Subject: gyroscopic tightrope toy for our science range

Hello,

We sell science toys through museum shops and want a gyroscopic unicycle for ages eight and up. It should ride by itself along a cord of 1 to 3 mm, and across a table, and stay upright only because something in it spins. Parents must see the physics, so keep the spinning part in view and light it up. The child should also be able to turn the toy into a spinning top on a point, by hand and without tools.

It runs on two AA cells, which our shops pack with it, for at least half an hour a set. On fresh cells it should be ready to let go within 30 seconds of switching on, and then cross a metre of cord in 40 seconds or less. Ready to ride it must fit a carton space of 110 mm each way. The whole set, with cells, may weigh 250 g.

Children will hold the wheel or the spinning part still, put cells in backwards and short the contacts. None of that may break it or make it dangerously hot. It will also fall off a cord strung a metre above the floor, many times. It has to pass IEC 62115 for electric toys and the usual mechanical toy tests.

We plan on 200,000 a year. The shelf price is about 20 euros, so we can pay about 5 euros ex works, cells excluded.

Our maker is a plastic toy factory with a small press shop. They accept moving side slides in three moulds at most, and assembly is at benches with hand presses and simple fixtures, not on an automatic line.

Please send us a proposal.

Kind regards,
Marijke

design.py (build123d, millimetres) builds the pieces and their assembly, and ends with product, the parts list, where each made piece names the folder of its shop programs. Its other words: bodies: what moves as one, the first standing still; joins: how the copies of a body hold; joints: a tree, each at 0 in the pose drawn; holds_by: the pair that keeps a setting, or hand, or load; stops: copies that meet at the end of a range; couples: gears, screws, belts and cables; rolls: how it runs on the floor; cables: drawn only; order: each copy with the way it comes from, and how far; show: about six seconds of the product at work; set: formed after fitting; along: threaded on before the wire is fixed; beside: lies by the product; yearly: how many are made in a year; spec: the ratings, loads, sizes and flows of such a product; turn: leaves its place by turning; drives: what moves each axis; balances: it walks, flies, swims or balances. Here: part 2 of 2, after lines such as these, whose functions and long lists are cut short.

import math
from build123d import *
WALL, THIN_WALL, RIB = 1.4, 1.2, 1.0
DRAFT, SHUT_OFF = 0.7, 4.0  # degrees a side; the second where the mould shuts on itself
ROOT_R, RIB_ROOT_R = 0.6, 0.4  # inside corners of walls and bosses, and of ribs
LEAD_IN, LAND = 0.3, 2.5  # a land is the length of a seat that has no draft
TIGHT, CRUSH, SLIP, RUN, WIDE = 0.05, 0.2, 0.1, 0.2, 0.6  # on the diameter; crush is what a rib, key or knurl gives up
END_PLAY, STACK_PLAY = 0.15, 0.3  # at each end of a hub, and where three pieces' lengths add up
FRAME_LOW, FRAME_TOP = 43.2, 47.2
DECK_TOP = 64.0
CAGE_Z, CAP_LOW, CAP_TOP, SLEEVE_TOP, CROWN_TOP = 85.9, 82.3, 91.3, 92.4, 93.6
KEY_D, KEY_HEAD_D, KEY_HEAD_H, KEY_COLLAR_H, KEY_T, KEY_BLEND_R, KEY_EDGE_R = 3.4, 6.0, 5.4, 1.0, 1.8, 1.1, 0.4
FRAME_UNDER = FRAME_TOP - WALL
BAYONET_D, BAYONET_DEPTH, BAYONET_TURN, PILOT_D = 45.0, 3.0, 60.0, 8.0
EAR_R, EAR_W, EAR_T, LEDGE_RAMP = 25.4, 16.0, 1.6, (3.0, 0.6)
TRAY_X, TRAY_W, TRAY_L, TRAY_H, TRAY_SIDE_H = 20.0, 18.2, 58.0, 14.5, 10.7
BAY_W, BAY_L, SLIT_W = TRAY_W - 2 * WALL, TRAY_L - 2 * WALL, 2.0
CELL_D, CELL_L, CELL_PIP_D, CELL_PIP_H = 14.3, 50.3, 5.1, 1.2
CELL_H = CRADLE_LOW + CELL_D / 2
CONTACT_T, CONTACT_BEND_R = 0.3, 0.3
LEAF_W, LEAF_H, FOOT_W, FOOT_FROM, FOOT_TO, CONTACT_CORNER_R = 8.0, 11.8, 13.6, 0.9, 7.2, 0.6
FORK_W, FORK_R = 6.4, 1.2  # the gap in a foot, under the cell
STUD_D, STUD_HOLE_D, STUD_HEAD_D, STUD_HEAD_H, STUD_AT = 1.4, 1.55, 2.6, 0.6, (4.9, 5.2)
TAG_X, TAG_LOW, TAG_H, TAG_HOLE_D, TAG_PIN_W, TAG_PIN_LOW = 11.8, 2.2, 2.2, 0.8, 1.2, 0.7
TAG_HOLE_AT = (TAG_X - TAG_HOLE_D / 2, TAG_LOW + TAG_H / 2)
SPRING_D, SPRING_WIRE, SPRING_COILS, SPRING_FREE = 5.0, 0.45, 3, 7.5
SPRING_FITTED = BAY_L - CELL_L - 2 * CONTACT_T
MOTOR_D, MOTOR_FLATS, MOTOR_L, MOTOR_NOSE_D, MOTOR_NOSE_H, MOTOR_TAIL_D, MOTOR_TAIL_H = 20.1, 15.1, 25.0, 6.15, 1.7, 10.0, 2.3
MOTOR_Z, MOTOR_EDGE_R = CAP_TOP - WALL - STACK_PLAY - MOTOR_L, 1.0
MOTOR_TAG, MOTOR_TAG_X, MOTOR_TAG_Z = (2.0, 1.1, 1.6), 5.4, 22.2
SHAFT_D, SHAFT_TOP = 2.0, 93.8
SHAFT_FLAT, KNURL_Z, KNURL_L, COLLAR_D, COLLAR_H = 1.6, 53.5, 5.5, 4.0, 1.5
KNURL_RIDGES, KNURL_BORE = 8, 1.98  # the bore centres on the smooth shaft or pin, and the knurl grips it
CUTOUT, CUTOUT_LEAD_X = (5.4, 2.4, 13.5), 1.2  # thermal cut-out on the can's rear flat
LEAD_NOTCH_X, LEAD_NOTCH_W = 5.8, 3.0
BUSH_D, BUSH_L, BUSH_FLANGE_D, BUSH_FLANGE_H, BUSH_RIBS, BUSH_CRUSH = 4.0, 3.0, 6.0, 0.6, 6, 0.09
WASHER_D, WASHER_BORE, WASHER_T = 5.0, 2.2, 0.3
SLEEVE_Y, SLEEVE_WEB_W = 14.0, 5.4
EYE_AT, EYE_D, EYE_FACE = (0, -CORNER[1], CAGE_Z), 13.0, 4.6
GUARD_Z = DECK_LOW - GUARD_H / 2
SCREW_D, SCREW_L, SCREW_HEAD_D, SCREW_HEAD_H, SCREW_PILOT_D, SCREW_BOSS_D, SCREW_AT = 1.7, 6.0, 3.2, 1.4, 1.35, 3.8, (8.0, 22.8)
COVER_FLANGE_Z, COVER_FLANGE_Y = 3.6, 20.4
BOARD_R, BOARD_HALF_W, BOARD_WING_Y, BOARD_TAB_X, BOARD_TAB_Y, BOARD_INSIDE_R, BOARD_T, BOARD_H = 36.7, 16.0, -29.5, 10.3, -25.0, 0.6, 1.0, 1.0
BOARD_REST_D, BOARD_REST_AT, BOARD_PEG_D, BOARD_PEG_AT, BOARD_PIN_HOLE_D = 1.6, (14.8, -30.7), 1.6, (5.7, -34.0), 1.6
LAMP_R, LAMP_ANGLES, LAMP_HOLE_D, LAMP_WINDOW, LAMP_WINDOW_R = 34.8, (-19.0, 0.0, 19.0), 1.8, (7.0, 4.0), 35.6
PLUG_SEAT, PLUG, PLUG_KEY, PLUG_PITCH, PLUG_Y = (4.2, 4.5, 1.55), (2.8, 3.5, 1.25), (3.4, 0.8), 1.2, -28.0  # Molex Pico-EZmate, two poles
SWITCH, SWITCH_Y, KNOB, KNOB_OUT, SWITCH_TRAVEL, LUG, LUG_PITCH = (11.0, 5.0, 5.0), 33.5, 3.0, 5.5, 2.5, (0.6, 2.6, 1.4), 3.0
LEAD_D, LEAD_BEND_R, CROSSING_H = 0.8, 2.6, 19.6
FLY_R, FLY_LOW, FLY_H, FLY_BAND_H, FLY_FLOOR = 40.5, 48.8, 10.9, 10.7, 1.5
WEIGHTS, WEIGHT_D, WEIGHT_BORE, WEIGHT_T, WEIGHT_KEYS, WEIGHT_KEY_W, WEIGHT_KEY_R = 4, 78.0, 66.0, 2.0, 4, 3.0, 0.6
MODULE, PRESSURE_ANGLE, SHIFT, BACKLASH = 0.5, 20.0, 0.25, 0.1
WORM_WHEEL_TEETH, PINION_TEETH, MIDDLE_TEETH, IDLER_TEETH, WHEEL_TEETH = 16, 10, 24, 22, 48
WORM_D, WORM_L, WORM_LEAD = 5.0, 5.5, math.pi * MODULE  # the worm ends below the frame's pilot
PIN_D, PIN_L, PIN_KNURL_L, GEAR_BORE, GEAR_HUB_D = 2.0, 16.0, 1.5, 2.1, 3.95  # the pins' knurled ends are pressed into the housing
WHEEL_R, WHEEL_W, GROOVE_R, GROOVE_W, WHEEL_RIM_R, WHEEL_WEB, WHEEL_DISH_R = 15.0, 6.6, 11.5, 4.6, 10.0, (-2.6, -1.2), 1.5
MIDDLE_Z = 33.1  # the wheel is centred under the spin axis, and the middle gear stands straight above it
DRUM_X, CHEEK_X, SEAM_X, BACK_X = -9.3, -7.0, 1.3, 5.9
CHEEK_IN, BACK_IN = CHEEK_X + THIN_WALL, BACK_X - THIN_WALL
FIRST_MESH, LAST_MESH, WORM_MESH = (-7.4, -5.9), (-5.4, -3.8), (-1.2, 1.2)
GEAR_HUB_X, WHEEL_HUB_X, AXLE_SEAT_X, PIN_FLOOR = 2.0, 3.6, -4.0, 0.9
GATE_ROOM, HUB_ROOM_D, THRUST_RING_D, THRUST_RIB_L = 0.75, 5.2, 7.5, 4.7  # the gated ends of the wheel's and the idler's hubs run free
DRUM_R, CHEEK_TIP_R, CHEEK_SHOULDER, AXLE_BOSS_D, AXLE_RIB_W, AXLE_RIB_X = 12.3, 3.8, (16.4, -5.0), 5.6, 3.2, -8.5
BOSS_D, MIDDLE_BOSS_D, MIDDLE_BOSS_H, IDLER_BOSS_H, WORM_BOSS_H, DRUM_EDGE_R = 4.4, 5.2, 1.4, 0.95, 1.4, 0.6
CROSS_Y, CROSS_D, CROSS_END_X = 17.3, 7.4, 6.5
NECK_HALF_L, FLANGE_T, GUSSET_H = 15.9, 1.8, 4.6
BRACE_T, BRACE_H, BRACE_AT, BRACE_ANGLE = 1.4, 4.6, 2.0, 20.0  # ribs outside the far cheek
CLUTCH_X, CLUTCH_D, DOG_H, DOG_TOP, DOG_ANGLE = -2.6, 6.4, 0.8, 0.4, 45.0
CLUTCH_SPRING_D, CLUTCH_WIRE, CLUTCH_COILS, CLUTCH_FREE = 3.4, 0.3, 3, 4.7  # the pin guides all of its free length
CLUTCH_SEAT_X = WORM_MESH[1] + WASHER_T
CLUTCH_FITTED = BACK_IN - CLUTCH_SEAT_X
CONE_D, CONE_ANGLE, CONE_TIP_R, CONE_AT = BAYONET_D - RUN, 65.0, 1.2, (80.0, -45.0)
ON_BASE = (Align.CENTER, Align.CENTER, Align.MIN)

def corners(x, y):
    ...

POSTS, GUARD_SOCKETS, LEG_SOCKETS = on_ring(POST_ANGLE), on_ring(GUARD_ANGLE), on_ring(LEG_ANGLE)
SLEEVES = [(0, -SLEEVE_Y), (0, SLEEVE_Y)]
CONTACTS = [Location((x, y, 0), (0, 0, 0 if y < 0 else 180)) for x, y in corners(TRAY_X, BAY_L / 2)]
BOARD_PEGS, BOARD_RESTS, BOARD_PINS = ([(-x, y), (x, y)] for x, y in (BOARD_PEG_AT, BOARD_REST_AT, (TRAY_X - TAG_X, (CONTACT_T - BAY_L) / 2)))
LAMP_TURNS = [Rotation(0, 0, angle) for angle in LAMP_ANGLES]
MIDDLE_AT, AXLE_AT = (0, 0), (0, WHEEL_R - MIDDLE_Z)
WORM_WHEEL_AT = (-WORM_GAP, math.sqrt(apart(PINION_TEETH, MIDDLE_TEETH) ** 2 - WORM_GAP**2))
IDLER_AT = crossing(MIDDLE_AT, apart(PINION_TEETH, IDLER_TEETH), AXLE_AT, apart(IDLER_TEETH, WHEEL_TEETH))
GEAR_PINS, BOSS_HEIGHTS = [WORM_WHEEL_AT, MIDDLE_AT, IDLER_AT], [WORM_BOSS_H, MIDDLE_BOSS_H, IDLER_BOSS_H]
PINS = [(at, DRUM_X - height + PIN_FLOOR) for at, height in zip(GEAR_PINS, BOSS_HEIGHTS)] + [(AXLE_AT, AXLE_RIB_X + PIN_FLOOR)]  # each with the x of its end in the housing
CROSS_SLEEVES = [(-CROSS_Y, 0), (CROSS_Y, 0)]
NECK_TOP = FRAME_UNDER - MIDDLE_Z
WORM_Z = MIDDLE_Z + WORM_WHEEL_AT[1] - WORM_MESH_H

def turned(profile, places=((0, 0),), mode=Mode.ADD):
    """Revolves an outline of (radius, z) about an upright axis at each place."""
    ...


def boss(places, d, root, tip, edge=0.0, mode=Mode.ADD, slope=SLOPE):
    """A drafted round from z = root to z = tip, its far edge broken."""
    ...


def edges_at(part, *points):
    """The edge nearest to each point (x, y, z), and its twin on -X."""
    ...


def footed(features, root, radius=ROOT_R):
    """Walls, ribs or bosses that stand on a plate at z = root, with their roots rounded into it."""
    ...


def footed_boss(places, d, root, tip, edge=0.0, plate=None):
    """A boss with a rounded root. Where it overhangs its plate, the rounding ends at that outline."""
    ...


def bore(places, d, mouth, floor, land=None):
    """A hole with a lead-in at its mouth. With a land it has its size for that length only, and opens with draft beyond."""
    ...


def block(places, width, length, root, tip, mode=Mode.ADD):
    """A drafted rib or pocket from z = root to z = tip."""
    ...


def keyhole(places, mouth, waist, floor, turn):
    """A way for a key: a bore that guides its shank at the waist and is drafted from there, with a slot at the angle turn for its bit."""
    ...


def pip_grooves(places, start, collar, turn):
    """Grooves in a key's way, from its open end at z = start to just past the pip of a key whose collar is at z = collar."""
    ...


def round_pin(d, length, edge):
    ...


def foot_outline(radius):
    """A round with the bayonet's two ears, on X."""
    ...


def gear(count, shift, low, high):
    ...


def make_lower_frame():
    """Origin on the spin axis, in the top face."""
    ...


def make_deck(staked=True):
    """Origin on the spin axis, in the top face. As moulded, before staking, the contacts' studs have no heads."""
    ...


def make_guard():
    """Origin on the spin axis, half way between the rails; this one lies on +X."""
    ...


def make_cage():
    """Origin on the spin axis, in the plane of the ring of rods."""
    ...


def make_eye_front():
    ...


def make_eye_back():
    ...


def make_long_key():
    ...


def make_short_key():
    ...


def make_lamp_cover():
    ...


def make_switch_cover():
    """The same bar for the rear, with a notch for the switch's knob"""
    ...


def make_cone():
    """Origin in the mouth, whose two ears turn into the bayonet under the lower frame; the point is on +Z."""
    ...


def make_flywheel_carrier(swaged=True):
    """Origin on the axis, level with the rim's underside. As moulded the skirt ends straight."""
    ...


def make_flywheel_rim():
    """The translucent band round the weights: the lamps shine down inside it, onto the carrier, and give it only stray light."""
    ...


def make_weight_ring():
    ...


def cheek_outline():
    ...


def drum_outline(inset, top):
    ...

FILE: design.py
def gussets(outer, gusset_y, thick):
    """Two gussets outside a cheek, rounded into the flange above them"""
    reach = math.copysign(math.sqrt((CONE_D / 2 - RIB) ** 2 - gusset_y**2), outer)
    with BuildPart() as part:
        block([(0, NECK_TOP - FLANGE_T / 2)], 2 * (gusset_y + thick), FLANGE_T, outer, reach)
        block([(side * gusset_y, NECK_TOP - (FLANGE_T + GUSSET_H) / 2) for side in (-1, 1)], thick, FLANGE_T + GUSSET_H, outer, reach)
        fillet(edges_at(part, *[(gusset_y + side * thick / 2, NECK_TOP - FLANGE_T, (outer + reach) / 2) for side in (-1, 1)]), RIB_ROOT_R)
        with BuildSketch(Plane.ZY):
            Polygon((outer, NECK_TOP - FLANGE_T - GUSSET_H), (reach, NECK_TOP - FLANGE_T), (reach, NECK_TOP - RIB), (outer, NECK_TOP - RIB), align=None)
        extrude(amount=NECK_HALF_L, both=True, mode=Mode.INTERSECT)
    return part.part


def neck(inner, outer):
    """Inside a cheek, the gear room's walls and its roof, which closes round the frame's pilot; outside it, a flange that ends in an ear of the bayonet"""
    way, level = math.copysign(1, outer), [(0, NECK_TOP - FLANGE_T / 2)]
    top_view = Plane((0, NECK_TOP, 0), x_dir=(0, 0, 1), z_dir=(0, -1, 0))
    with BuildPart() as part:
        block(level, 2 * NECK_HALF_L, FLANGE_T, outer, way * EAR_R)
        extrude(top_view * foot_outline(CONE_D / 2 - RUN), NECK_TOP, dir=top_view.z_dir, mode=Mode.INTERSECT)
        block(level, 2 * NECK_HALF_L, FLANGE_T, inner, SEAM_X)
        block([(side * (NECK_HALF_L - THIN_WALL / 2), NECK_TOP / 2) for side in (-1, 1)], THIN_WALL, NECK_TOP, inner, SEAM_X)
        for grown, depth, taper in ((0, FLANGE_T, 0), (LEAD_IN, LEAD_IN, 45)):
            with BuildSketch(top_view):
                Circle((PILOT_D + SLIP) / 2 + grown)
                if way < 0:
                    Rectangle(PILOT_D, PILOT_D + SLIP + 2 * grown, align=(Align.MIN, Align.CENTER))
            extrude(amount=depth, dir=top_view.z_dir, taper=taper, mode=Mode.SUBTRACT)
    return part.part


def room_corners(inner):
    """A point on each inside corner of the gear room's +X side: wall to cheek, wall to roof, and roof to cheek."""
    wall, roof = NECK_HALF_L - THIN_WALL, NECK_TOP - FLANGE_T
    return [(wall, roof / 2, inner), (wall, roof, (inner + SEAM_X) / 2), (wall - WALL, roof, inner)]


def make_gear_housing():
    floor, roof = DRUM_X + THIN_WALL, NECK_TOP - FLANGE_T
    seat, half_seat = FIRST_MESH[0] - END_PLAY, LAST_MESH[0] - END_PLAY
    with BuildPart() as hollow:
        with BuildSketch(Plane.XY.offset(floor)) as plan:
            add(drum_outline(THIN_WALL, roof))
            fillet(plan.vertices().group_by(Axis.Y)[-1], ROOT_R + RUN)
        extrude(amount=CHEEK_IN + ROOT_R - floor)
        fillet(hollow.edges().group_by(Axis.Z)[0], ROOT_R)
    with BuildPart() as housing:
        extrude(Plane.XY.offset(CHEEK_X) * drum_outline(0, NECK_TOP), CHEEK_X - DRUM_X, dir=(0, 0, -1), taper=DRAFT)
        fillet(housing.edges().group_by(Axis.Z)[0].sort_by(Axis.Y)[:-1], DRUM_EDGE_R)
        extrude(Plane.XY.offset(CHEEK_X) * cheek_outline(), THIN_WALL, dir=(0, 0, 1))
        add(neck(CHEEK_IN, CHEEK_X))
        # Inside corners of the gear room, and between drum, cheek and flange
        fillet(edges_at(housing, *room_corners(CHEEK_IN)), ROOT_R)
        fillet(edges_at(housing, (0, -DRUM_R, CHEEK_X), (DRUM_R, roof / 2, CHEEK_X), (NECK_HALF_L - WALL, roof, CHEEK_X), (0, roof, DRUM_X)), ROOT_R)
        with BuildSketch(Plane.XY.offset(CHEEK_X)) as axle_rib:
            with Locations(AXLE_AT):
                Circle(AXLE_BOSS_D / 2)
                Rectangle(AXLE_RIB_W, DRUM_R, align=(Align.CENTER, Align.MIN))
            fillet(axle_rib.vertices().sort_by(Axis.Y)[:-2].filter_by(lambda corner: abs(corner.X) < AXLE_RIB_W * 0.6), AXLE_RIB_W)
        add(footed(extrude(amount=AXLE_RIB_X - CHEEK_X, mode=Mode.PRIVATE), CHEEK_X, RIB_ROOT_R))
        add(gussets(CHEEK_X, DRUM_R - THIN_WALL, THIN_WALL))
        add(hollow.part, mode=Mode.SUBTRACT)
        for at, d, height in zip(GEAR_PINS, (BOSS_D, MIDDLE_BOSS_D, BOSS_D), BOSS_HEIGHTS):
            boss([at], d, DRUM_X, DRUM_X - height, SLIP)
        boss(CROSS_SLEEVES, CROSS_D, CHEEK_IN, DRUM_X, RUN)
        add(footed_boss(CROSS_SLEEVES, CROSS_D, CHEEK_IN, SEAM_X, SLIP, cheek_outline()))
        # Press seats of the pins; the idler bears on a half seat, clear of the middle gear
        boss(GEAR_PINS, BOSS_D, floor, seat)
        boss([IDLER_AT], MODULE * (IDLER_TEETH + 3), SEAM_X, CHEEK_IN, mode=Mode.SUBTRACT)
        with BuildSketch(Plane.XY.offset(floor)):
            with Locations(Location(IDLER_AT, math.degrees(math.atan2(IDLER_AT[1], IDLER_AT[0])))):
                Rectangle(DRUM_R - THIN_WALL / 2 - math.hypot(*IDLER_AT), BOSS_D - RUN, align=(Align.MIN, Align.CENTER))
        extrude(amount=half_seat - floor)
        add(footed_boss([AXLE_AT], BOSS_D, CHEEK_IN, AXLE_SEAT_X))
        for (at, end), mouth in zip(PINS, (seat, seat, half_seat, AXLE_SEAT_X)):
            bore([at], KNURL_BORE, mouth, end)
        keyhole(CROSS_SLEEVES, SEAM_X, CHEEK_IN, DRUM_X, 0)
        pip_grooves(CROSS_SLEEVES, SEAM_X, CROSS_END_X, 90)
    return housing.part


def make_gear_cover():
    low, high = AXLE_AT[1], NECK_TOP - RIB
    web, idler_face, idler_seat = WHEEL_WEB[1] + END_PLAY, LAST_MESH[1] + END_PLAY, GEAR_HUB_X + GATE_ROOM
    with BuildPart() as braces:
        block([(0, side * BRACE_AT) for side in (-1, 1)], 2 * CROSS_Y - KEY_HEAD_D, BRACE_T, BACK_X, BACK_X + BRACE_H)
        block([(side * BRACE_AT, (low + high) / 2) for side in (-1, 1)], BRACE_T, high - low, BACK_X, BACK_X + BRACE_H)
        fillet(braces.edges(Select.NEW).filter_by(lambda edge: edge.bounding_box().size.Z > RIB), ROOT_R)
    with BuildPart() as thrust_rib:
        block([(IDLER_AT[0], IDLER_AT[1] + THRUST_RIB_L / 2)], WALL, THRUST_RIB_L, BACK_IN, idler_face)
    with BuildPart() as cheek:
        extrude(Plane.XY.offset(BACK_IN) * cheek_outline(), THIN_WALL, dir=(0, 0, 1))
        add(neck(BACK_IN, BACK_X))
        fillet(edges_at(cheek, *room_corners(BACK_IN), (0, NECK_TOP - FLANGE_T, BACK_X)), ROOT_R)
    with BuildPart() as part:
        add(footed(braces.part, BACK_X, RIB_ROOT_R))
        with BuildSketch(Plane.XZ):
            with Locations((0, BACK_X)):
                Trapezoid(2 * CROSS_Y, BRACE_H, BRACE_ANGLE, align=(Align.CENTER, Align.MIN))
        extrude(amount=-low, both=True, mode=Mode.INTERSECT)
        add(cheek.part)
        add(gussets(BACK_X, BRACE_AT, BRACE_T))
        add(footed_boss(CROSS_SLEEVES, CROSS_D, BACK_IN, SEAM_X, SLIP, cheek_outline()))
        boss(CROSS_SLEEVES, CROSS_D, BACK_IN, CROSS_END_X, RUN)
        # The wheel bears with its web on a ring round its hub, and the idler with its face on a rib
        add(footed_boss([AXLE_AT], THRUST_RING_D, BACK_IN, web, plate=cheek_outline()))
        add(footed(thrust_rib.part, BACK_IN, RIB_ROOT_R))
        for at, tip, floor in ((AXLE_AT, web, BACK_IN), (IDLER_AT, idler_face, idler_seat)):
            boss([at], HUB_ROOM_D, tip, floor, LEAD_IN, Mode.SUBTRACT)
        # Seats that slide onto the pins, which are the cover's dowels; the clutch spring bears on the cheek
        for (at, end), face in zip(PINS, (BACK_IN, GEAR_HUB_X + END_PLAY, idler_seat, BACK_IN)):
            floor = end + PIN_L + STACK_PLAY
            boss([at], AXLE_BOSS_D if at == AXLE_AT else BOSS_D, BACK_X, floor + PIN_FLOOR, SLIP)
            if face < BACK_IN:
                add(footed_boss([at], BOSS_D, BACK_IN, face))
            bore([at], PIN_D + SLIP, face, floor)
        keyhole(CROSS_SLEEVES, CROSS_END_X, BACK_IN, SEAM_X, 0)
    return part.part


def shaft_flat(length):
    """What the flat takes off the shaft's lower end, on +Y."""
    with BuildPart(mode=Mode.PRIVATE) as flat:
        with Locations((0, SHAFT_FLAT - SHAFT_D / 2)):
            Box(SHAFT_D, SHAFT_D / 4, length, align=(Align.CENTER, Align.MIN, Align.MIN))
    return flat.part


def make_worm():
    """Right hand, one start; origin in its lower end, where the groove lies on +X. Its thrust is upward, onto the end of the shaft's flat."""
    tip_r, root_r = WORM_D / 2 + MODULE, WORM_D / 2 - 1.25 * MODULE
    half = lambda r: (WORM_LEAD / 2 + BACKLASH) / 2 + (r - WORM_D / 2) * math.tan(math.radians(PRESSURE_ANGLE))
    with BuildPart() as worm:
        turned([(0, 0), (tip_r - 3 * LEAD_IN, 0), (tip_r, LEAD_IN), (tip_r, WORM_L), (0, WORM_L)])
        with BuildSketch(Plane.XZ, mode=Mode.PRIVATE) as section:
            out = tip_r + SLIP
            Polygon((root_r, -half(root_r)), (out, -half(out)), (out, half(out)), (root_r, half(root_r)), align=None)
        groove = sweep(section.sketch, Edge.make_helix(WORM_LEAD, WORM_LEAD, WORM_D / 2), is_frenet=True, mode=Mode.PRIVATE)
        for turn in range(-1, math.ceil(WORM_L / WORM_LEAD) + 1):
            add(groove.moved(Location((0, 0, turn * WORM_LEAD))), mode=Mode.SUBTRACT)
        bore([(0, 0)], SHAFT_D - SLIP, WORM_L, 0)
        add(shaft_flat(WORM_L - LEAD_IN))
    return worm.part


def dogs():
    """Two crossed ridges on the clutch's face"""
    with BuildPart() as ridges:
        for plane in (Plane.XZ, Plane.YZ):
            with BuildSketch(plane):
                with Locations((0, CLUTCH_X)):
                    Trapezoid(DOG_TOP + 2 * DOG_H / math.tan(math.radians(DOG_ANGLE)), DOG_H, DOG_ANGLE, align=(Align.CENTER, Align.MIN))
            extrude(amount=CLUTCH_D, both=True)
        Cylinder(CLUTCH_D / 2, 2 * PIN_L, mode=Mode.INTERSECT)
    return ridges.part


def make_worm_wheel():
    with BuildPart() as part:
        gear(WORM_WHEEL_TEETH, 0, *WORM_MESH)
        boss([(0, 0)], CLUTCH_D - SLIP, WORM_MESH[0], CLUTCH_X)
        add(dogs(), mode=Mode.SUBTRACT)
        bore([(0, 0)], GEAR_BORE, WORM_MESH[1], CLUTCH_X)
    return part.part


def make_clutch_pinion():
    with BuildPart() as part:
        gear(PINION_TEETH, SHIFT, FIRST_MESH[0], CLUTCH_X - RIB)
        boss([(0, 0)], CLUTCH_D, CLUTCH_X - RIB, CLUTCH_X, slope=0)
        add(dogs())
        boss([(0, 0)], GEAR_HUB_D, FIRST_MESH[0], FIRST_MESH[0] - END_PLAY)
        bore([(0, 0)], GEAR_BORE, FIRST_MESH[0] - END_PLAY, CLUTCH_X + DOG_H)
    return part.part


def coil(d, wire, length):
    with BuildPart() as spring:
        Cylinder(d / 2, length, align=ON_BASE)
        Cylinder(d / 2 - wire, length, align=ON_BASE, mode=Mode.SUBTRACT)
    return spring.part


def make_clutch_spring():
    return coil(CLUTCH_SPRING_D, CLUTCH_WIRE, CLUTCH_FITTED)


def make_middle_gear():
    with BuildPart() as part:
        gear(MIDDLE_TEETH, -SHIFT, *FIRST_MESH)
        gear(PINION_TEETH, SHIFT, FIRST_MESH[1], LAST_MESH[1])
        boss([(0, 0)], GEAR_HUB_D, LAST_MESH[1], GEAR_HUB_X)
        bore([(0, 0)], GEAR_BORE, FIRST_MESH[0], GEAR_HUB_X)
    return part.part


def make_idler():
    with BuildPart() as part:
        gear(IDLER_TEETH, -SHIFT, *LAST_MESH)
        boss([(0, 0)], GEAR_HUB_D, LAST_MESH[1], GEAR_HUB_X)
        bore([(0, 0)], GEAR_BORE, LAST_MESH[0], GEAR_HUB_X)
    return part.part


def make_wheel():
    """Origin in the middle of the groove; the teeth are on -Z."""
    side = WHEEL_W / 2
    with BuildPart() as wheel:
        with BuildSketch(Plane.XZ) as section:
            Polygon((0, -side), (WHEEL_R, -side), (WHEEL_R, -GROOVE_W / 2), (GROOVE_R, -LEAD_IN), (GROOVE_R, LEAD_IN), (WHEEL_R, GROOVE_W / 2), (WHEEL_R, side), (0, side), align=None)
            fillet(section.vertices().group_by(Axis.X)[-1], LEAD_IN)
        revolve(axis=Axis.Z)
        gear(WHEEL_TEETH, SHIFT, LAST_MESH[0], -side)
        for face, web in zip((LAST_MESH[0], side), WHEEL_WEB):
            boss([(0, 0)], 2 * WHEEL_RIM_R, face, web, mode=Mode.SUBTRACT)
            fillet(wheel.edges().filter_by(GeomType.CIRCLE).filter_by_position(Axis.Z, web - TIGHT, web + TIGHT).sort_by(SortBy.RADIUS)[0], WHEEL_DISH_R)
        boss([(0, 0)], PIN_D + 2 * WALL, WHEEL_WEB[0], AXLE_SEAT_X + END_PLAY)
        boss([(0, 0)], PIN_D + 2 * WALL, WHEEL_WEB[1], WHEEL_HUB_X)
        bore([(0, 0)], GEAR_BORE, AXLE_SEAT_X + END_PLAY, WHEEL_HUB_X)
    return wheel.part


# Electrics
def make_contact():
    """For a cell's minus end. Origin where the leaf's back meets the tray's floor; the foot points to +Y. The tag on -X stands out of the tray, with a hole for a lead and a pin for the board."""
    bend = CONTACT_BEND_R + CONTACT_T
    with BuildPart() as contact:
        with BuildSketch(Plane.YZ):
            with Locations((bend, bend)):
                Circle(bend)
                Circle(CONTACT_BEND_R, mode=Mode.SUBTRACT)
            Rectangle(bend, bend, align=Align.MIN, mode=Mode.INTERSECT)
        extrude(amount=LEAF_W / 2, both=True)
        with BuildSketch(Plane.XZ) as leaf:
            with Locations((0, bend)):
                Rectangle(LEAF_W, LEAF_H - bend, align=(Align.CENTER, Align.MIN))
            fillet(leaf.vertices().group_by(Axis.Y)[-1], CONTACT_CORNER_R)
            end, heel, top = -TAG_X - TAG_PIN_W / 2, -TAG_X + TAG_PIN_W / 2, TAG_LOW + TAG_H
            Polygon((0, TAG_LOW), (0, top), (end, top), (end, TAG_PIN_LOW), (heel, TAG_PIN_LOW), (heel, TAG_LOW), align=None)
            fillet(leaf.vertices().filter_by(lambda corner: corner.X < 0 and bend + TIGHT < corner.Y < LEAF_H / 2), CONTACT_T)
            with Locations((-TAG_HOLE_AT[0], TAG_HOLE_AT[1])):
                Circle(TAG_HOLE_D / 2, mode=Mode.SUBTRACT)
        extrude(amount=-CONTACT_T)
        with BuildSketch() as foot:
            with Locations((0, FOOT_FROM)):
                Rectangle(FOOT_W, FOOT_TO - FOOT_FROM, align=(Align.CENTER, Align.MIN))
            fillet(foot.vertices(), CONTACT_CORNER_R)
            with Locations((0, bend)):
                Rectangle(LEAF_W, FOOT_FROM, align=(Align.CENTER, Align.MIN))
            # The foot is forked, so that no live metal touches the cell's jacket (IEC 60086-5)
            with Locations((0, FOOT_FROM)):
                RectangleRounded(FORK_W, 2 * FOOT_TO, FORK_R, align=(Align.CENTER, Align.MIN), mode=Mode.SUBTRACT)
            fillet(foot.vertices().group_by(Axis.Y)[-1].sort_by_distance((0, FOOT_TO, 0))[:2], CONTACT_CORNER_R)
            with Locations([(side * STUD_AT[0], STUD_AT[1]) for side in (-1, 1)]):
                Circle(STUD_HOLE_D / 2, mode=Mode.SUBTRACT)
        extrude(amount=CONTACT_T)
    return contact.part


def make_plus_contact():
    return mirror(make_contact(), Plane.YZ)


def make_cell_spring():
    return coil(SPRING_D, SPRING_WIRE, SPRING_FITTED)


def board_outline():
    """An arc that lies under the lamp cover, and a tab between the trays; origin on the spin axis."""
    with BuildSketch() as plan:
        Circle(BOARD_R)
        half = [(BOARD_HALF_W, -BOARD_R - WALL), (BOARD_HALF_W, BOARD_WING_Y), (BOARD_TAB_X, BOARD_WING_Y), (BOARD_TAB_X, BOARD_TAB_Y)]
        Polygon(*half, *[(-x, y) for x, y in reversed(half)], align=None, mode=Mode.INTERSECT)
        fillet(plan.vertices(), BOARD_INSIDE_R)
    return plan.sketch


def make_lamp_board():
    """It lies parts up on two pegs of the deck. The front contacts' pins are soldered into it from above, and the lamps shine down through it."""
    with BuildPart() as board:
        with BuildSketch():
            add(board_outline())
            lamps = [turn * Location((0, -LAMP_R)) for turn in LAMP_TURNS]
            for places, d in ((BOARD_PEGS, BOARD_PEG_D + RUN), (BOARD_PINS, BOARD_PIN_HOLE_D), (lamps, LAMP_HOLE_D)):
                with Locations(places):
                    Circle(d / 2, mode=Mode.SUBTRACT)
        extrude(amount=BOARD_T)
    return board.part


# Bought parts
def make_motor():
    with BuildPart() as motor:
        with BuildSketch():
            Circle(MOTOR_D / 2)
            Rectangle(MOTOR_D, MOTOR_FLATS, mode=Mode.INTERSECT)
        extrude(amount=MOTOR_L)
        fillet(motor.edges().filter_by(Plane.XY), MOTOR_EDGE_R)
        with Locations((0, 0, -MOTOR_NOSE_H)):
            Cylinder(MOTOR_NOSE_D / 2, MOTOR_NOSE_H, align=ON_BASE)
        with Locations((0, 0, MOTOR_L)):
            Cylinder(MOTOR_TAIL_D / 2, MOTOR_TAIL_H, align=ON_BASE)
        with Locations([(side * MOTOR_TAG_X, -(MOTOR_FLATS + MOTOR_TAG[1]) / 2, MOTOR_TAG_Z) for side in (-1, 1)]):
            Box(*MOTOR_TAG, align=ON_BASE)
        Cylinder((SHAFT_D + TIGHT) / 2, 3 * MOTOR_L, mode=Mode.SUBTRACT)
    return motor.part


def knurl(d, low, length):
    with BuildSketch(Plane.XY.offset(low)) as ridges:
        with PolarLocations((d - CRUSH) / 2, KNURL_RIDGES):
            RegularPolygon(CRUSH, 4)
    extrude(ridges.sketch, length)


def make_motor_shaft():
    """A straight knurl for the flywheel, which is pressed up to the collar; below it the shaft is smooth, so that washer and bush slide on, and has a flat for the worm."""
    with BuildPart() as shaft:
        add(round_pin(SHAFT_D, SHAFT_TOP - WORM_Z, LEAD_IN))
        add(shaft_flat(WORM_L - LEAD_IN), mode=Mode.SUBTRACT)
        knurl(SHAFT_D, KNURL_Z - WORM_Z, KNURL_L)
        with Locations((0, 0, FLY_LOW + FLY_H - WORM_Z)):
            Cylinder(COLLAR_D / 2, COLLAR_H, align=ON_BASE)
    return shaft.part


def make_gear_pin():
    with BuildPart() as pin:
        add(round_pin(PIN_D, PIN_L, PIN_D / 10))
        knurl(PIN_D, LEAD_IN, PIN_KNURL_L)
    return pin.part


def make_bush():
    bore_r, r = (SHAFT_D + TIGHT) / 2, BUSH_D / 2
    with BuildPart() as bush:
        turned([(bore_r, -BUSH_L), (r - LEAD_IN, -BUSH_L), (r, LEAD_IN - BUSH_L), (r, 0), (BUSH_FLANGE_D / 2, 0), (BUSH_FLANGE_D / 2, BUSH_FLANGE_H),
                (bore_r + LEAD_IN, BUSH_FLANGE_H), (bore_r, BUSH_FLANGE_H - LEAD_IN)])
    return bush.part


def make_washer():
    with BuildPart() as washer:
        Cylinder(WASHER_D / 2, WASHER_T, align=ON_BASE)
        Cylinder(WASHER_BORE / 2, WASHER_T, align=ON_BASE, mode=Mode.SUBTRACT)
    return washer.part


def make_cell():
    with BuildPart() as cell:
        Cylinder(CELL_D / 2, CELL_L - CELL_PIP_H, align=ON_BASE)
        chamfer(cell.edges().filter_by(GeomType.CIRCLE), 0.4)
        Cylinder(CELL_PIP_D / 2, CELL_L, align=ON_BASE)
    return cell.part


def make_screw():
    r, head_r = SCREW_D / 2, SCREW_HEAD_D / 2
    with BuildPart() as screw:
        turned([(0, -SCREW_L), (r / 5, -SCREW_L), (r, 0.8 * SCREW_D - SCREW_L), (r, 0), (head_r, 0), (head_r, 0.6 * SCREW_HEAD_H), (0.7 * head_r, SCREW_HEAD_H), (0, SCREW_HEAD_H)])
        with Locations((0, 0, SCREW_HEAD_H)):
            for turn in (0, 90):
                Box(SCREW_D, r / 2, SCREW_HEAD_H, rotation=(0, 0, turn), mode=Mode.SUBTRACT)
    return screw.part


def make_switch():
    """Origin under its middle; the lugs point to -Y."""
    with BuildPart() as switch:
        Box(*SWITCH, align=ON_BASE)
        with Locations((0, SWITCH[1] / 2, SWITCH[2] / 2)):
            Box(KNOB + SWITCH_TRAVEL, KNOB, KNOB + SLIP, mode=Mode.SUBTRACT)
        with Locations([(k * LUG_PITCH, -(SWITCH[1] + LUG[1]) / 2, SWITCH[2] / 2) for k in (-1, 0, 1)]):
            Box(*LUG)
    return switch.part


def make_switch_knob():
    with BuildPart() as knob:
        with Locations((0, (SWITCH[1] - KNOB + SLIP) / 2, SWITCH[2] / 2)):
            Box(KNOB, KNOB_OUT + KNOB / 2, KNOB, align=(Align.CENTER, Align.MIN, Align.CENTER))
        chamfer(knob.edges().group_by(Axis.Y)[-1], LEAD_IN)
    return knob.part


def make_thermal_cutout():
    """Origin under the middle of the face that lies on the motor; its leads leave at the top."""
    with BuildPart() as cutout:
        Box(*CUTOUT, align=(Align.CENTER, Align.MIN, Align.MIN))
        chamfer(cutout.edges().group_by(Axis.Z)[0], LEAD_IN)
    return cutout.part


def plug(grown):
    """Origin under the socket's middle. A key across one end lets it in one way only."""
    with BuildPart() as part:
        with BuildSketch(Plane.XY.offset(PLUG_SEAT[2] - PLUG[2])):
            Rectangle(PLUG[0] + grown, PLUG[1] + grown)
            with Locations((0, -PLUG[1] / 4)):
                Rectangle(*PLUG_KEY)
        extrude(amount=PLUG[2])
    return part.part


def make_motor_plug():
    return plug(TIGHT)


def make_motor_socket():
    """The leads leave on +Y."""
    with BuildPart() as socket:
        Box(*PLUG_SEAT, align=ON_BASE)
        add(plug(0), mode=Mode.SUBTRACT)
        with Locations((0, PLUG_SEAT[1] / 2, PLUG_SEAT[2] - PLUG[2])):
            Box(PLUG_PITCH + LEAD_D + RUN, PLUG_SEAT[1] / 2, PLUG[2], align=ON_BASE, mode=Mode.SUBTRACT)
    return socket.part


def meshed(turn, count, at, other_count, other_at):
    """How far the other gear is turned when its gaps face the teeth of the first."""
    line = math.degrees(math.atan2(other_at[1] - at[1], other_at[0] - at[0]))
    return line + 180 - (180 - (line - turn) * count) / other_count


MIDDLE_TURN = meshed(0, PINION_TEETH, WORM_WHEEL_AT, MIDDLE_TEETH, MIDDLE_AT)
IDLER_TURN = meshed(MIDDLE_TURN, PINION_TEETH, MIDDLE_AT, IDLER_TEETH, IDLER_AT)
WHEEL_TURN = meshed(IDLER_TURN, IDLER_TEETH, IDLER_AT, WHEEL_TEETH, AXLE_AT)
UNIT = Plane.YZ.location * Location((0, MIDDLE_Z, 0))
DECK = Location((0, 0, DECK_TOP))
EYE = Location(EYE_AT)
MINUS_CONTACTS, PLUS_CONTACTS = CONTACTS[0::2], CONTACTS[1::2]
ON_BOARD = DECK * Location((0, PLUG_Y, BOARD_H + BOARD_T))
ALONG_Y = Location((0, CONTACT_T, CELL_H), (-90, 0, 0))

if __name__ == "__main__":
    guard, long_key, short_key = make_guard(), make_long_key(), make_short_key()
    contact, plus_contact = make_contact(), make_plus_contact()
    spring, cell, screw, ring, pin = make_cell_spring(), make_cell(), make_screw(), make_weight_ring(), make_gear_pin()
    assembly = Compound(children=[
        DECK * make_deck(),  # Deck-1
        Location((0, 0, FRAME_TOP)) * make_lower_frame(),  # Lower frame-1
        *[Location((0, 0, GUARD_Z), (0, 0, turn)) * guard for turn in (0, 180)],  # Guard
        Location((0, 0, CAGE_Z)) * make_cage(),  # Cage-1
        EYE * Rotation(90, 0, 0) * make_eye_front(),  # Eye front-1
        EYE * Rotation(-90, 0, 0) * make_eye_back(),  # Eye back-1
        *[Location((*at, z)) * long_key for places, z in ((POSTS, DECK_TOP), (SLEEVES, SLEEVE_TOP)) for at in places],  # Long key
        DECK * make_lamp_cover(),  # Lamp cover-1
        DECK * Rotation(0, 0, 180) * make_switch_cover(),  # Switch cover-1
        *[DECK * Location((*at, COVER_FLANGE_Z + WALL)) * screw for at in corners(*SCREW_AT)],  # Screw
        DECK * Location((0, 0, BOARD_H)) * make_lamp_board(),  # Lamp board-1

        ON_BOARD * make_motor_socket(),  # Motor socket-1
        ON_BOARD * make_motor_plug(),  # Motor plug-1
        DECK * Location((0, MOTOR_FLATS / 2, 0)) * make_thermal_cutout(),  # Thermal cutout-1
        DECK * Location((0, SWITCH_Y, 0)) * make_switch(),  # Switch-1
        DECK * Location((SWITCH_TRAVEL / 2, SWITCH_Y, 0)) * make_switch_knob(),  # Switch knob-1
        *[DECK * place * contact for place in MINUS_CONTACTS],  # Contact
        *[DECK * place * plus_contact for place in PLUS_CONTACTS],  # Plus contact
        *[DECK * place * ALONG_Y * spring for place in MINUS_CONTACTS],  # Cell spring
        *[DECK * place * ALONG_Y * Location((0, 0, SPRING_FITTED)) * cell for place in MINUS_CONTACTS],  # Cell
        Location((0, 0, MOTOR_Z)) * make_motor(),  # Motor-1
        Location((0, 0, WORM_Z), (0, 0, -90)) * make_motor_shaft(),  # Motor shaft-1
        Location((0, 0, FLY_LOW)) * make_flywheel_carrier(),  # Flywheel carrier-1
        *[Location((0, 0, FLY_LOW + FLY_FLOOR + k * WEIGHT_T), (0, 0, k * 360 / WEIGHT_KEYS)) * ring for k in reversed(range(WEIGHTS))],  # Weight ring
        Location((0, 0, FLY_LOW)) * make_flywheel_rim(),  # Flywheel rim-1
        Location((0, 0, FRAME_TOP)) * make_bush(),  # Bush-1
        Location((0, 0, FRAME_TOP + BUSH_FLANGE_H)) * make_washer(),  # Thrust washer-1
        Location((0, 0, WORM_Z), (0, 0, -90)) * make_worm(),  # Worm-1
        UNIT * make_gear_housing(),  # Gear housing-1
        UNIT * make_gear_cover(),  # Gear cover-1
        *[UNIT * Location((*at, CROSS_END_X), (0, 0, 90)) * short_key for at in CROSS_SLEEVES],  # Short key
        *[UNIT * Location((*at, x)) * pin for at, x in PINS],  # Gear pin
        UNIT * Location(WORM_WHEEL_AT) * make_worm_wheel(),  # Worm wheel-1
        UNIT * Location(WORM_WHEEL_AT) * make_clutch_pinion(),  # Clutch pinion-1
        UNIT * Location((*WORM_WHEEL_AT, WORM_MESH[1])) * make_washer(),  # Clutch washer-1
        UNIT * Location((*WORM_WHEEL_AT, CLUTCH_SEAT_X)) * make_clutch_spring(),  # Clutch spring-1
        UNIT * Location(MIDDLE_AT, MIDDLE_TURN) * make_middle_gear(),  # Middle gear-1
        UNIT * Location(IDLER_AT, IDLER_TURN) * make_idler(),  # Idler-1
        UNIT * Location(AXLE_AT, WHEEL_TURN) * make_wheel(),  # Wheel-1
        Location(CONE_AT) * make_cone(),  # Cone-1
    ])

GREY, GREEN, ORANGE = "#4c4f58 plastic", "#45cf1e plastic", "#ff5a1f plastic"
# The motor's winding gives 3 mN m an ampere through 1.9 ohm. It bears 1.4 mN m for good; the flywheel and gears ask 1.1 mN m and 0.5 A of it, and 0.7 W stay in the can.
# Its shaft floats 0.3 each way, so that the flywheel rests on the thrust washer whatever the mouldings' heights add up to.
MOTOR_NAME = "DC motor 130, 3 V 0.6 A 1.8 W, 9000 rpm free, long 2 mm shaft with 0.6 end float, collar, knurl and flat"
SWITCH_NAME = "slide switch SPDT with detent, 6 V 3 A"
MOTOR_RPM = 5800
RISER_Y, ON_FLOOR = -(MOTOR_FLATS + LEAD_D) / 2 - SLIP, LEAD_D / 2 + SLIP
LUG_Y, LUG_Z = SWITCH_Y - SWITCH[1] / 2 - LUG[1] - LEAD_D / 2, SWITCH[2] / 2
RATIO = WORM_WHEEL_TEETH * MIDDLE_TEETH * WHEEL_TEETH / PINION_TEETH**2
UP, DOWN, RIGHT, LEFT, REAR, FRONT = [0, 0, 1], [0, 0, -1], [1, 0, 0], [-1, 0, 0], [0, 1, 0], [0, -1, 0]


def made(folder, finish, material="ABS"):
    return {"folder": folder, "material": material, "finish": finish}


def copies(name, count, first=1):
    return [f"{name}-{k}" for k in range(first, first + count)]


def gear_joint(name, at):
    return {"name": name, "type": "hinge", "on": "body", "moves": name, "at": [0, at[0], MIDDLE_Z + at[1]], "axis": RIGHT}


def lead(colour, *way):
    """A lead through points given above the deck's face, each with its heading."""
    return {"d": LEAD_D, "finish": f"{colour} plastic", "through": [["body", [x, y, DECK_TOP + z], heading] for (x, y, z), heading in way]}


def rear_tag(side):
    return (side * (TRAY_X - TAG_HOLE_AT[0]), (BAY_L + LEAD_D) / 2, TAG_HOLE_AT[1])


def cutout_lead(side, *end):
    """From the cut-out's top in an arch, down behind the motor's pocket, and along the floor between the screws' bosses."""
    x, y, top = CUTOUT_LEAD_X + 2 * LEAD_BEND_R, (MOTOR_FLATS + CUTOUT[1]) / 2, CUTOUT[2]
    behind = y + CUTOUT[1] / 2
    return lead("blue", ((side * CUTOUT_LEAD_X, y, top), UP), ((side * (x - LEAD_BEND_R), (y + behind) / 2, top + LEAD_BEND_R), [side, 0.3, 0]), ((side * x, behind, top), DOWN),
                ((side * x, behind, ON_FLOOR + LEAD_BEND_R), DOWN), ((side * x, behind + LEAD_BEND_R, ON_FLOOR), REAR), *end)


def motor_lead(side, colour, *crossing):
    """From the plug along the floor, and up the notch in the motor's pocket to a tag."""
    x, bend = LEAD_NOTCH_X + side * (LEAD_D + RUN) / 2, LEAD_BEND_R + RUN
    start = (side * PLUG_PITCH / 2, PLUG_Y + PLUG[1] / 2, BOARD_H + BOARD_T + PLUG_SEAT[2] - PLUG[2] / 2)
    return lead(colour, (start, REAR), ((x, -SLEEVE_Y - LEAD_D, ON_FLOOR), REAR), ((x, RISER_Y - bend, ON_FLOOR), REAR), ((x, RISER_Y, ON_FLOOR + bend), UP),
                ((x, RISER_Y, CROSSING_H - bend), UP), *crossing, ((side * MOTOR_TAG_X, RISER_Y, MOTOR_Z + MOTOR_TAG_Z - DECK_TOP), UP))


def key_step(name, at, way):
    return {"put": [name], "turn": {"at": list(at), "axis": way, "angle": 90}, "from": way, "travel": 30}


product = {
    "name": "Gyroscopic tightrope unicycle",
    "yearly": 200000,
    "pieces": {
        "Deck": {**made("deck", GREY), "set": True},
        "Lower frame": made("lower_frame", GREY),
        "Guard": made("guard", GREEN),
        "Cage": made("cage", GREEN),
        "Eye front": made("eye_front", ORANGE),
        "Eye back": made("eye_back", GREY),
        "Long key": made("long_key", ORANGE),
        "Short key": made("short_key", ORANGE),
        "Lamp cover": made("lamp_cover", ORANGE),
        "Switch cover": made("switch_cover", ORANGE),
        "Flywheel carrier": {**made("flywheel_carrier", "#6a0f16 plastic"), "set": True},
        "Flywheel rim": made("flywheel_rim", "translucent #3b86dd plastic"),
        "Weight ring": made("weight_ring", "zinc steel", "steel DC01"),
        "Gear housing": made("gear_housing", GREY),
        "Gear cover": made("gear_cover", GREY),
        "Worm": made("worm", "white plastic", "acetal (POM)"),
        "Worm wheel": made("worm_wheel", "white plastic", "PA6"),
        "Clutch pinion": made("clutch_pinion", "white plastic", "acetal (POM)"),
        "Clutch spring": made("clutch_spring", "steel", "stainless steel 304"),
        "Middle gear": made("middle_gear", "white plastic", "PA6"),
        "Idler": made("idler", "white plastic", "acetal (POM)"),
        "Wheel": made("wheel", "#e8d90a plastic"),
        "Cone": made("cone", GREEN),
        "Contact": made("contact", "nickel", "brass C260"),
        "Plus contact": made("plus_contact", "nickel", "brass C260"),
        "Cell spring": made("cell_spring", "nickel", "spring steel"),
        "Lamp board": made("lamp_board", "green", "FR4"),
        "Motor": {"bought": MOTOR_NAME, "finish": "zinc steel", "material": "steel", "grams": 17.5},
        "Motor shaft": {"bought": MOTOR_NAME, "finish": "steel", "material": "steel", "grams": 1.5},
        "Switch": {"bought": SWITCH_NAME, "finish": "nickel", "grams": 0.7},
        "Switch knob": {"bought": SWITCH_NAME, "finish": "black plastic", "grams": 0.1},
        "Thermal cutout": {"bought": "bimetal thermal cut-out TB02, opens at 60 C, 2 A, with leads", "finish": "white plastic", "grams": 0.5},
        "Motor socket": {"bought": "Molex Pico-EZmate socket 78171-0002, 3 A", "finish": "white plastic", "grams": 0.05},
        "Motor plug": {"bought": "Molex Pico-EZmate plug 78172-0002, 3 A", "finish": "black plastic", "grams": 0.05},
        "Cell": {"bought": "CELL AA", "finish": "#74767a paint", "grams": 23},
        "Bush": {"bought": "oil-filled sintered bronze flanged bush 2 x 4 x 3", "finish": "bronze", "material": "sintered bronze", "grams": 0.3},
        "Thrust washer": {"bought": "NYLON M2"},
        "Clutch washer": {"bought": "ISO7089 M2"},
        "Gear pin": {"bought": "knurled steel pin 2 x 16, straight knurl at one end", "finish": "steel", "material": "steel", "grams": 0.4},
        "Screw": {"bought": "TAPPING 1.7x6"},
    },
    "bodies": {
        "body": ["Deck-1"],
        "flywheel": ["Motor shaft-1", "Flywheel carrier-1", "Flywheel rim-1", *copies("Weight ring", WEIGHTS), "Worm-1"],
        "worm wheel": ["Worm wheel-1"],
        "clutch pinion": ["Clutch pinion-1"],
        "middle gear": ["Middle gear-1"],
        "idler": ["Idler-1"],
        "wheel": ["Wheel-1"],
        "switch": ["Switch knob-1"],
    },
    "joins": [
        # Each key is a bayonet: its bit catches behind the piece named, and its pip snaps into a groove at the quarter turn
        *[[name, "Lower frame-1", "snap"] for name in copies("Long key", 4)],
        *[[name, "Deck-1", "snap"] for name in copies("Long key", 2, 5)],
        *[[name, "Gear housing-1", "snap"] for name in copies("Short key", 2)],
        ["Eye front-1", "Eye back-1", "glue"],
        *[["Deck-1", name, "stake"] for name in (*copies("Contact", 2), *copies("Plus contact", 2))],
        *[[spring, contact, "solder"] for spring, contact in zip(copies("Cell spring", 2), copies("Contact", 2))],
        *[[name, "Lamp board-1", "solder"] for name in ("Contact-1", "Plus contact-1", "Motor socket-1")],
        ["Motor plug-1", "Motor socket-1", "press"],
        *[[name, "Deck-1", "snap"] for name in copies("Cell", 2)],
        ["Motor-1", "Deck-1", "press"],
        ["Motor-1", "Cage-1", "press"],
        ["Thermal cutout-1", "Motor-1", "glue"],  # heat-conducting epoxy
        ["Flywheel carrier-1", "Motor shaft-1", "press"],
        *[[name, "Flywheel carrier-1", "press"] for name in copies("Weight ring", WEIGHTS)],
        ["Flywheel carrier-1", "Flywheel rim-1", "stake"],
        ["Worm-1", "Motor shaft-1", "press"],
        ["Bush-1", "Lower frame-1", "press"],
        *[[name, "Deck-1", "press"] for name in copies("Guard", 2)],
        *[[name, "Gear housing-1", "press"] for name in copies("Gear pin", 4)],
        *[[name, "Lower frame-1", "snap"] for name in ("Gear housing-1", "Gear cover-1")],  # the bayonet's tongues
    ],
    "joints": [
        {"name": "flywheel", "type": "hinge", "on": "body", "moves": "flywheel", "at": [0, 0, FLY_LOW], "axis": UP},
        gear_joint("worm wheel", WORM_WHEEL_AT),
        gear_joint("clutch pinion", WORM_WHEEL_AT),
        gear_joint("middle gear", MIDDLE_AT),
        gear_joint("idler", IDLER_AT),
        gear_joint("wheel", AXLE_AT),
        {"name": "switch", "type": "slide", "on": "body", "moves": "switch", "at": [0, SWITCH_Y, DECK_TOP + SWITCH[2] / 2], "axis": RIGHT, "range": [-SWITCH_TRAVEL, 0], "holds_by": ["Switch-1", "Switch knob-1"]},
    ],
    "stops": [{"joint": "switch", "at": at, "between": ["Switch knob-1", "Switch-1"]} for at in (-SWITCH_TRAVEL, 0)],
    "couples": [
        {"follows": "worm wheel", "drive": "flywheel", "ratio": -1 / WORM_WHEEL_TEETH, "between": ["Worm wheel-1", "Worm-1"]},
        {"follows": "clutch pinion", "drive": "worm wheel", "ratio": 1, "between": ["Clutch pinion-1", "Worm wheel-1"]},  # the dogs ride over when the wheel is held
        {"follows": "middle gear", "drive": "clutch pinion", "ratio": -PINION_TEETH / MIDDLE_TEETH, "between": ["Middle gear-1", "Clutch pinion-1"]},
        {"follows": "idler", "drive": "middle gear", "ratio": -PINION_TEETH / IDLER_TEETH, "between": ["Idler-1", "Middle gear-1"]},
        {"follows": "wheel", "drive": "idler", "ratio": -IDLER_TEETH / WHEEL_TEETH, "between": ["Wheel-1", "Idler-1"]},
    ],
    "drives": [{"joint": "flywheel", "by": ["Motor-1", "Motor shaft-1"], "rated": 0.0014, "peak": 0.0033, "speed": 6 * MOTOR_RPM, "brake": False}],  # the peak is what the cells' 1.2 A give
    "rolls": {"along": FRONT, "wheels": [["wheel", "Wheel-1"]], "driven_by": "wheel"},
    "balances": True,  # by the spin alone, from 1700 rpm; at rest it falls over
    "beside": ["Cone-1"],
    # Cell rail: two AA cells in series give 3 V, 0.55 A running (2.7 V at the board) and 1.25 A as the flywheel starts or if it is held (2.3 V).
    # The switch, which is the only stop, and the thermal cut-out lie in the link between the rear contacts; a held motor opens the cut-out in two minutes.
    # The front contacts stand in the board, which passes the rail through a 1.1 A resettable fuse, against shorts, to the motor's socket.
    # Lamp rail: a step-up converter on the board gives 3.3 V and 35 mA to three white lamps while the cells give 1.8 V or more. A diode ahead of it blocks reversed cells.
    # Leads of 28 AWG: left rear contact to cut-out, cut-out to switch, switch to right rear contact, and plug to each motor tag.
    "cables": [
        cutout_lead(-1, ((LEAD_D - SCREW_AT[0] + SCREW_BOSS_D / 2, SCREW_AT[1], ON_FLOOR), REAR), (rear_tag(-1), [-1, 0, 0.5])),
        cutout_lead(1, ((0, LUG_Y + LEAD_D / 2, LUG_Z), REAR)),
        lead("blue", ((LUG_PITCH, LUG_Y, LUG_Z), RIGHT), (rear_tag(1), RIGHT)),
        motor_lead(-1, "red", ((MOTOR_TAG_X - LEAD_BEND_R, RISER_Y, CROSSING_H), LEFT), ((LEAD_BEND_R - MOTOR_TAG_X, RISER_Y, CROSSING_H), LEFT)),
        motor_lead(1, "black"),
    ],
    "order": [
        {"put": ["Deck-1"]},
        {"group": "board", "steps": [{"put": ["Lamp board-1"]}, {"put": ["Motor socket-1"], "from": UP, "travel": 10}]},
        {"put": ["@board"], "from": UP, "travel": 20},
        {"group": "front minus", "steps": [{"put": ["Contact-1"]}, {"put": ["Cell spring-1"], "from": REAR, "travel": 10}]},
        {"group": "rear minus", "steps": [{"put": ["Contact-2"]}, {"put": ["Cell spring-2"], "from": FRONT, "travel": 10}]},
        {"put": ["@front minus"], "from": UP, "travel": 20},
        {"put": ["@rear minus"], "from": UP, "travel": 20},
        {"put": copies("Plus contact", 2), "from": UP, "travel": 20},
        {"put": ["Switch-1", "Switch knob-1"], "from": UP, "travel": 20},
        {"group": "motor", "steps": [{"put": ["Motor-1", "Motor shaft-1"]}, {"put": ["Thermal cutout-1"], "from": REAR, "travel": 10}]},
        {"put": ["@motor"], "from": UP, "travel": 50},
        {"put": ["Motor plug-1"], "from": UP, "travel": 20},
        # Two pins, two tags and two lugs now stand free, and are soldered from above
        {"put": ["Lamp cover-1", "Switch cover-1"], "from": UP, "travel": 30},
        {"put": copies("Screw", 4), "from": UP, "travel": 20},
        {"put": copies("Cell", 2), "from": UP, "travel": 30},
        # The eye's back is held up between the front rod and the key's sleeve, and moves forward onto its peg
        {"group": "head", "steps": [{"put": ["Cage-1"]}, {"put": ["Eye back-1"], "from": REAR, "travel": 4}, {"put": ["Eye front-1"], "from": FRONT, "travel": 15}]},
        {"put": ["@head"], "from": UP, "travel": 35},
        *[key_step(name, (*at, SLEEVE_TOP), UP) for name, at in zip(copies("Long key", 2, 5), SLEEVES)],
        # Each weight lies a quarter turn from the last, which cancels the strip's wedge. Once swaged, the rotor is balanced on a mandrel to 1 g mm, with a 2.5 drill through the trim holes
        {"group": "rotor", "steps": [{"put": ["Flywheel carrier-1"]}, *[{"put": [name], "from": DOWN, "travel": 15} for name in (*copies("Weight ring", WEIGHTS), "Flywheel rim-1")]]},
        # The toy now stands on its head, with the shaft's upper end on an anvil: the washer lies on the hub by its weight, and the guards stand square in the deck's sockets
        {"put": ["@rotor"], "from": DOWN, "travel": 30},
        {"put": ["Thrust washer-1", *copies("Guard", 2)], "from": DOWN, "travel": 30},
        {"group": "base", "steps": [{"put": ["Lower frame-1"]}, {"put": ["Bush-1"], "from": UP, "travel": 12}]},
        {"put": ["@base"], "from": DOWN, "travel": 35},
        *[key_step(name, (*at, DECK_TOP), UP) for name, at in zip(copies("Long key", 4), POSTS)],
        {"put": ["Worm-1"], "from": DOWN, "travel": 15},
        # The wheel unit is closed lying on its housing, pins upright. As it is pushed into the bayonet, the worm rolls the worm wheel like a rack
        {"group": "wheel unit", "steps": [
            {"put": ["Gear housing-1"]},
            {"put": copies("Gear pin", 4), "from": RIGHT, "travel": 20},
            *[{"put": [f"{name}-1"], "from": RIGHT, "travel": 20} for name in ("Middle gear", "Clutch pinion", "Idler", "Wheel", "Worm wheel", "Clutch washer", "Clutch spring", "Gear cover")],
            *[key_step(name, (CROSS_END_X, y, MIDDLE_Z), RIGHT) for name, (y, _) in zip(copies("Short key", 2), CROSS_SLEEVES)]]},
        {"put": ["@wheel unit"], "turn": {"at": [0, 0, FRAME_UNDER], "axis": DOWN, "angle": BAYONET_TURN}, "from": DOWN, "travel": 20},
        {"put": ["Cone-1"], "from": UP, "travel": 20},
    ],
    "show": [
        {"move": {"switch": -SWITCH_TRAVEL}, "seconds": 0.4},
        {"move": {"switch": 0}, "light": True, "seconds": 0.4},
        {"move": {"flywheel": 1440}, "seconds": 1.2},
        {"move": {"flywheel": 1440 + 540 * RATIO}, "seconds": 4, "steady": True},
    ],
    "spec": {"grams": 225, "size": [None, None, 95], "volts": 3, "watts": 1.7, "run_hours": 0.5},
}
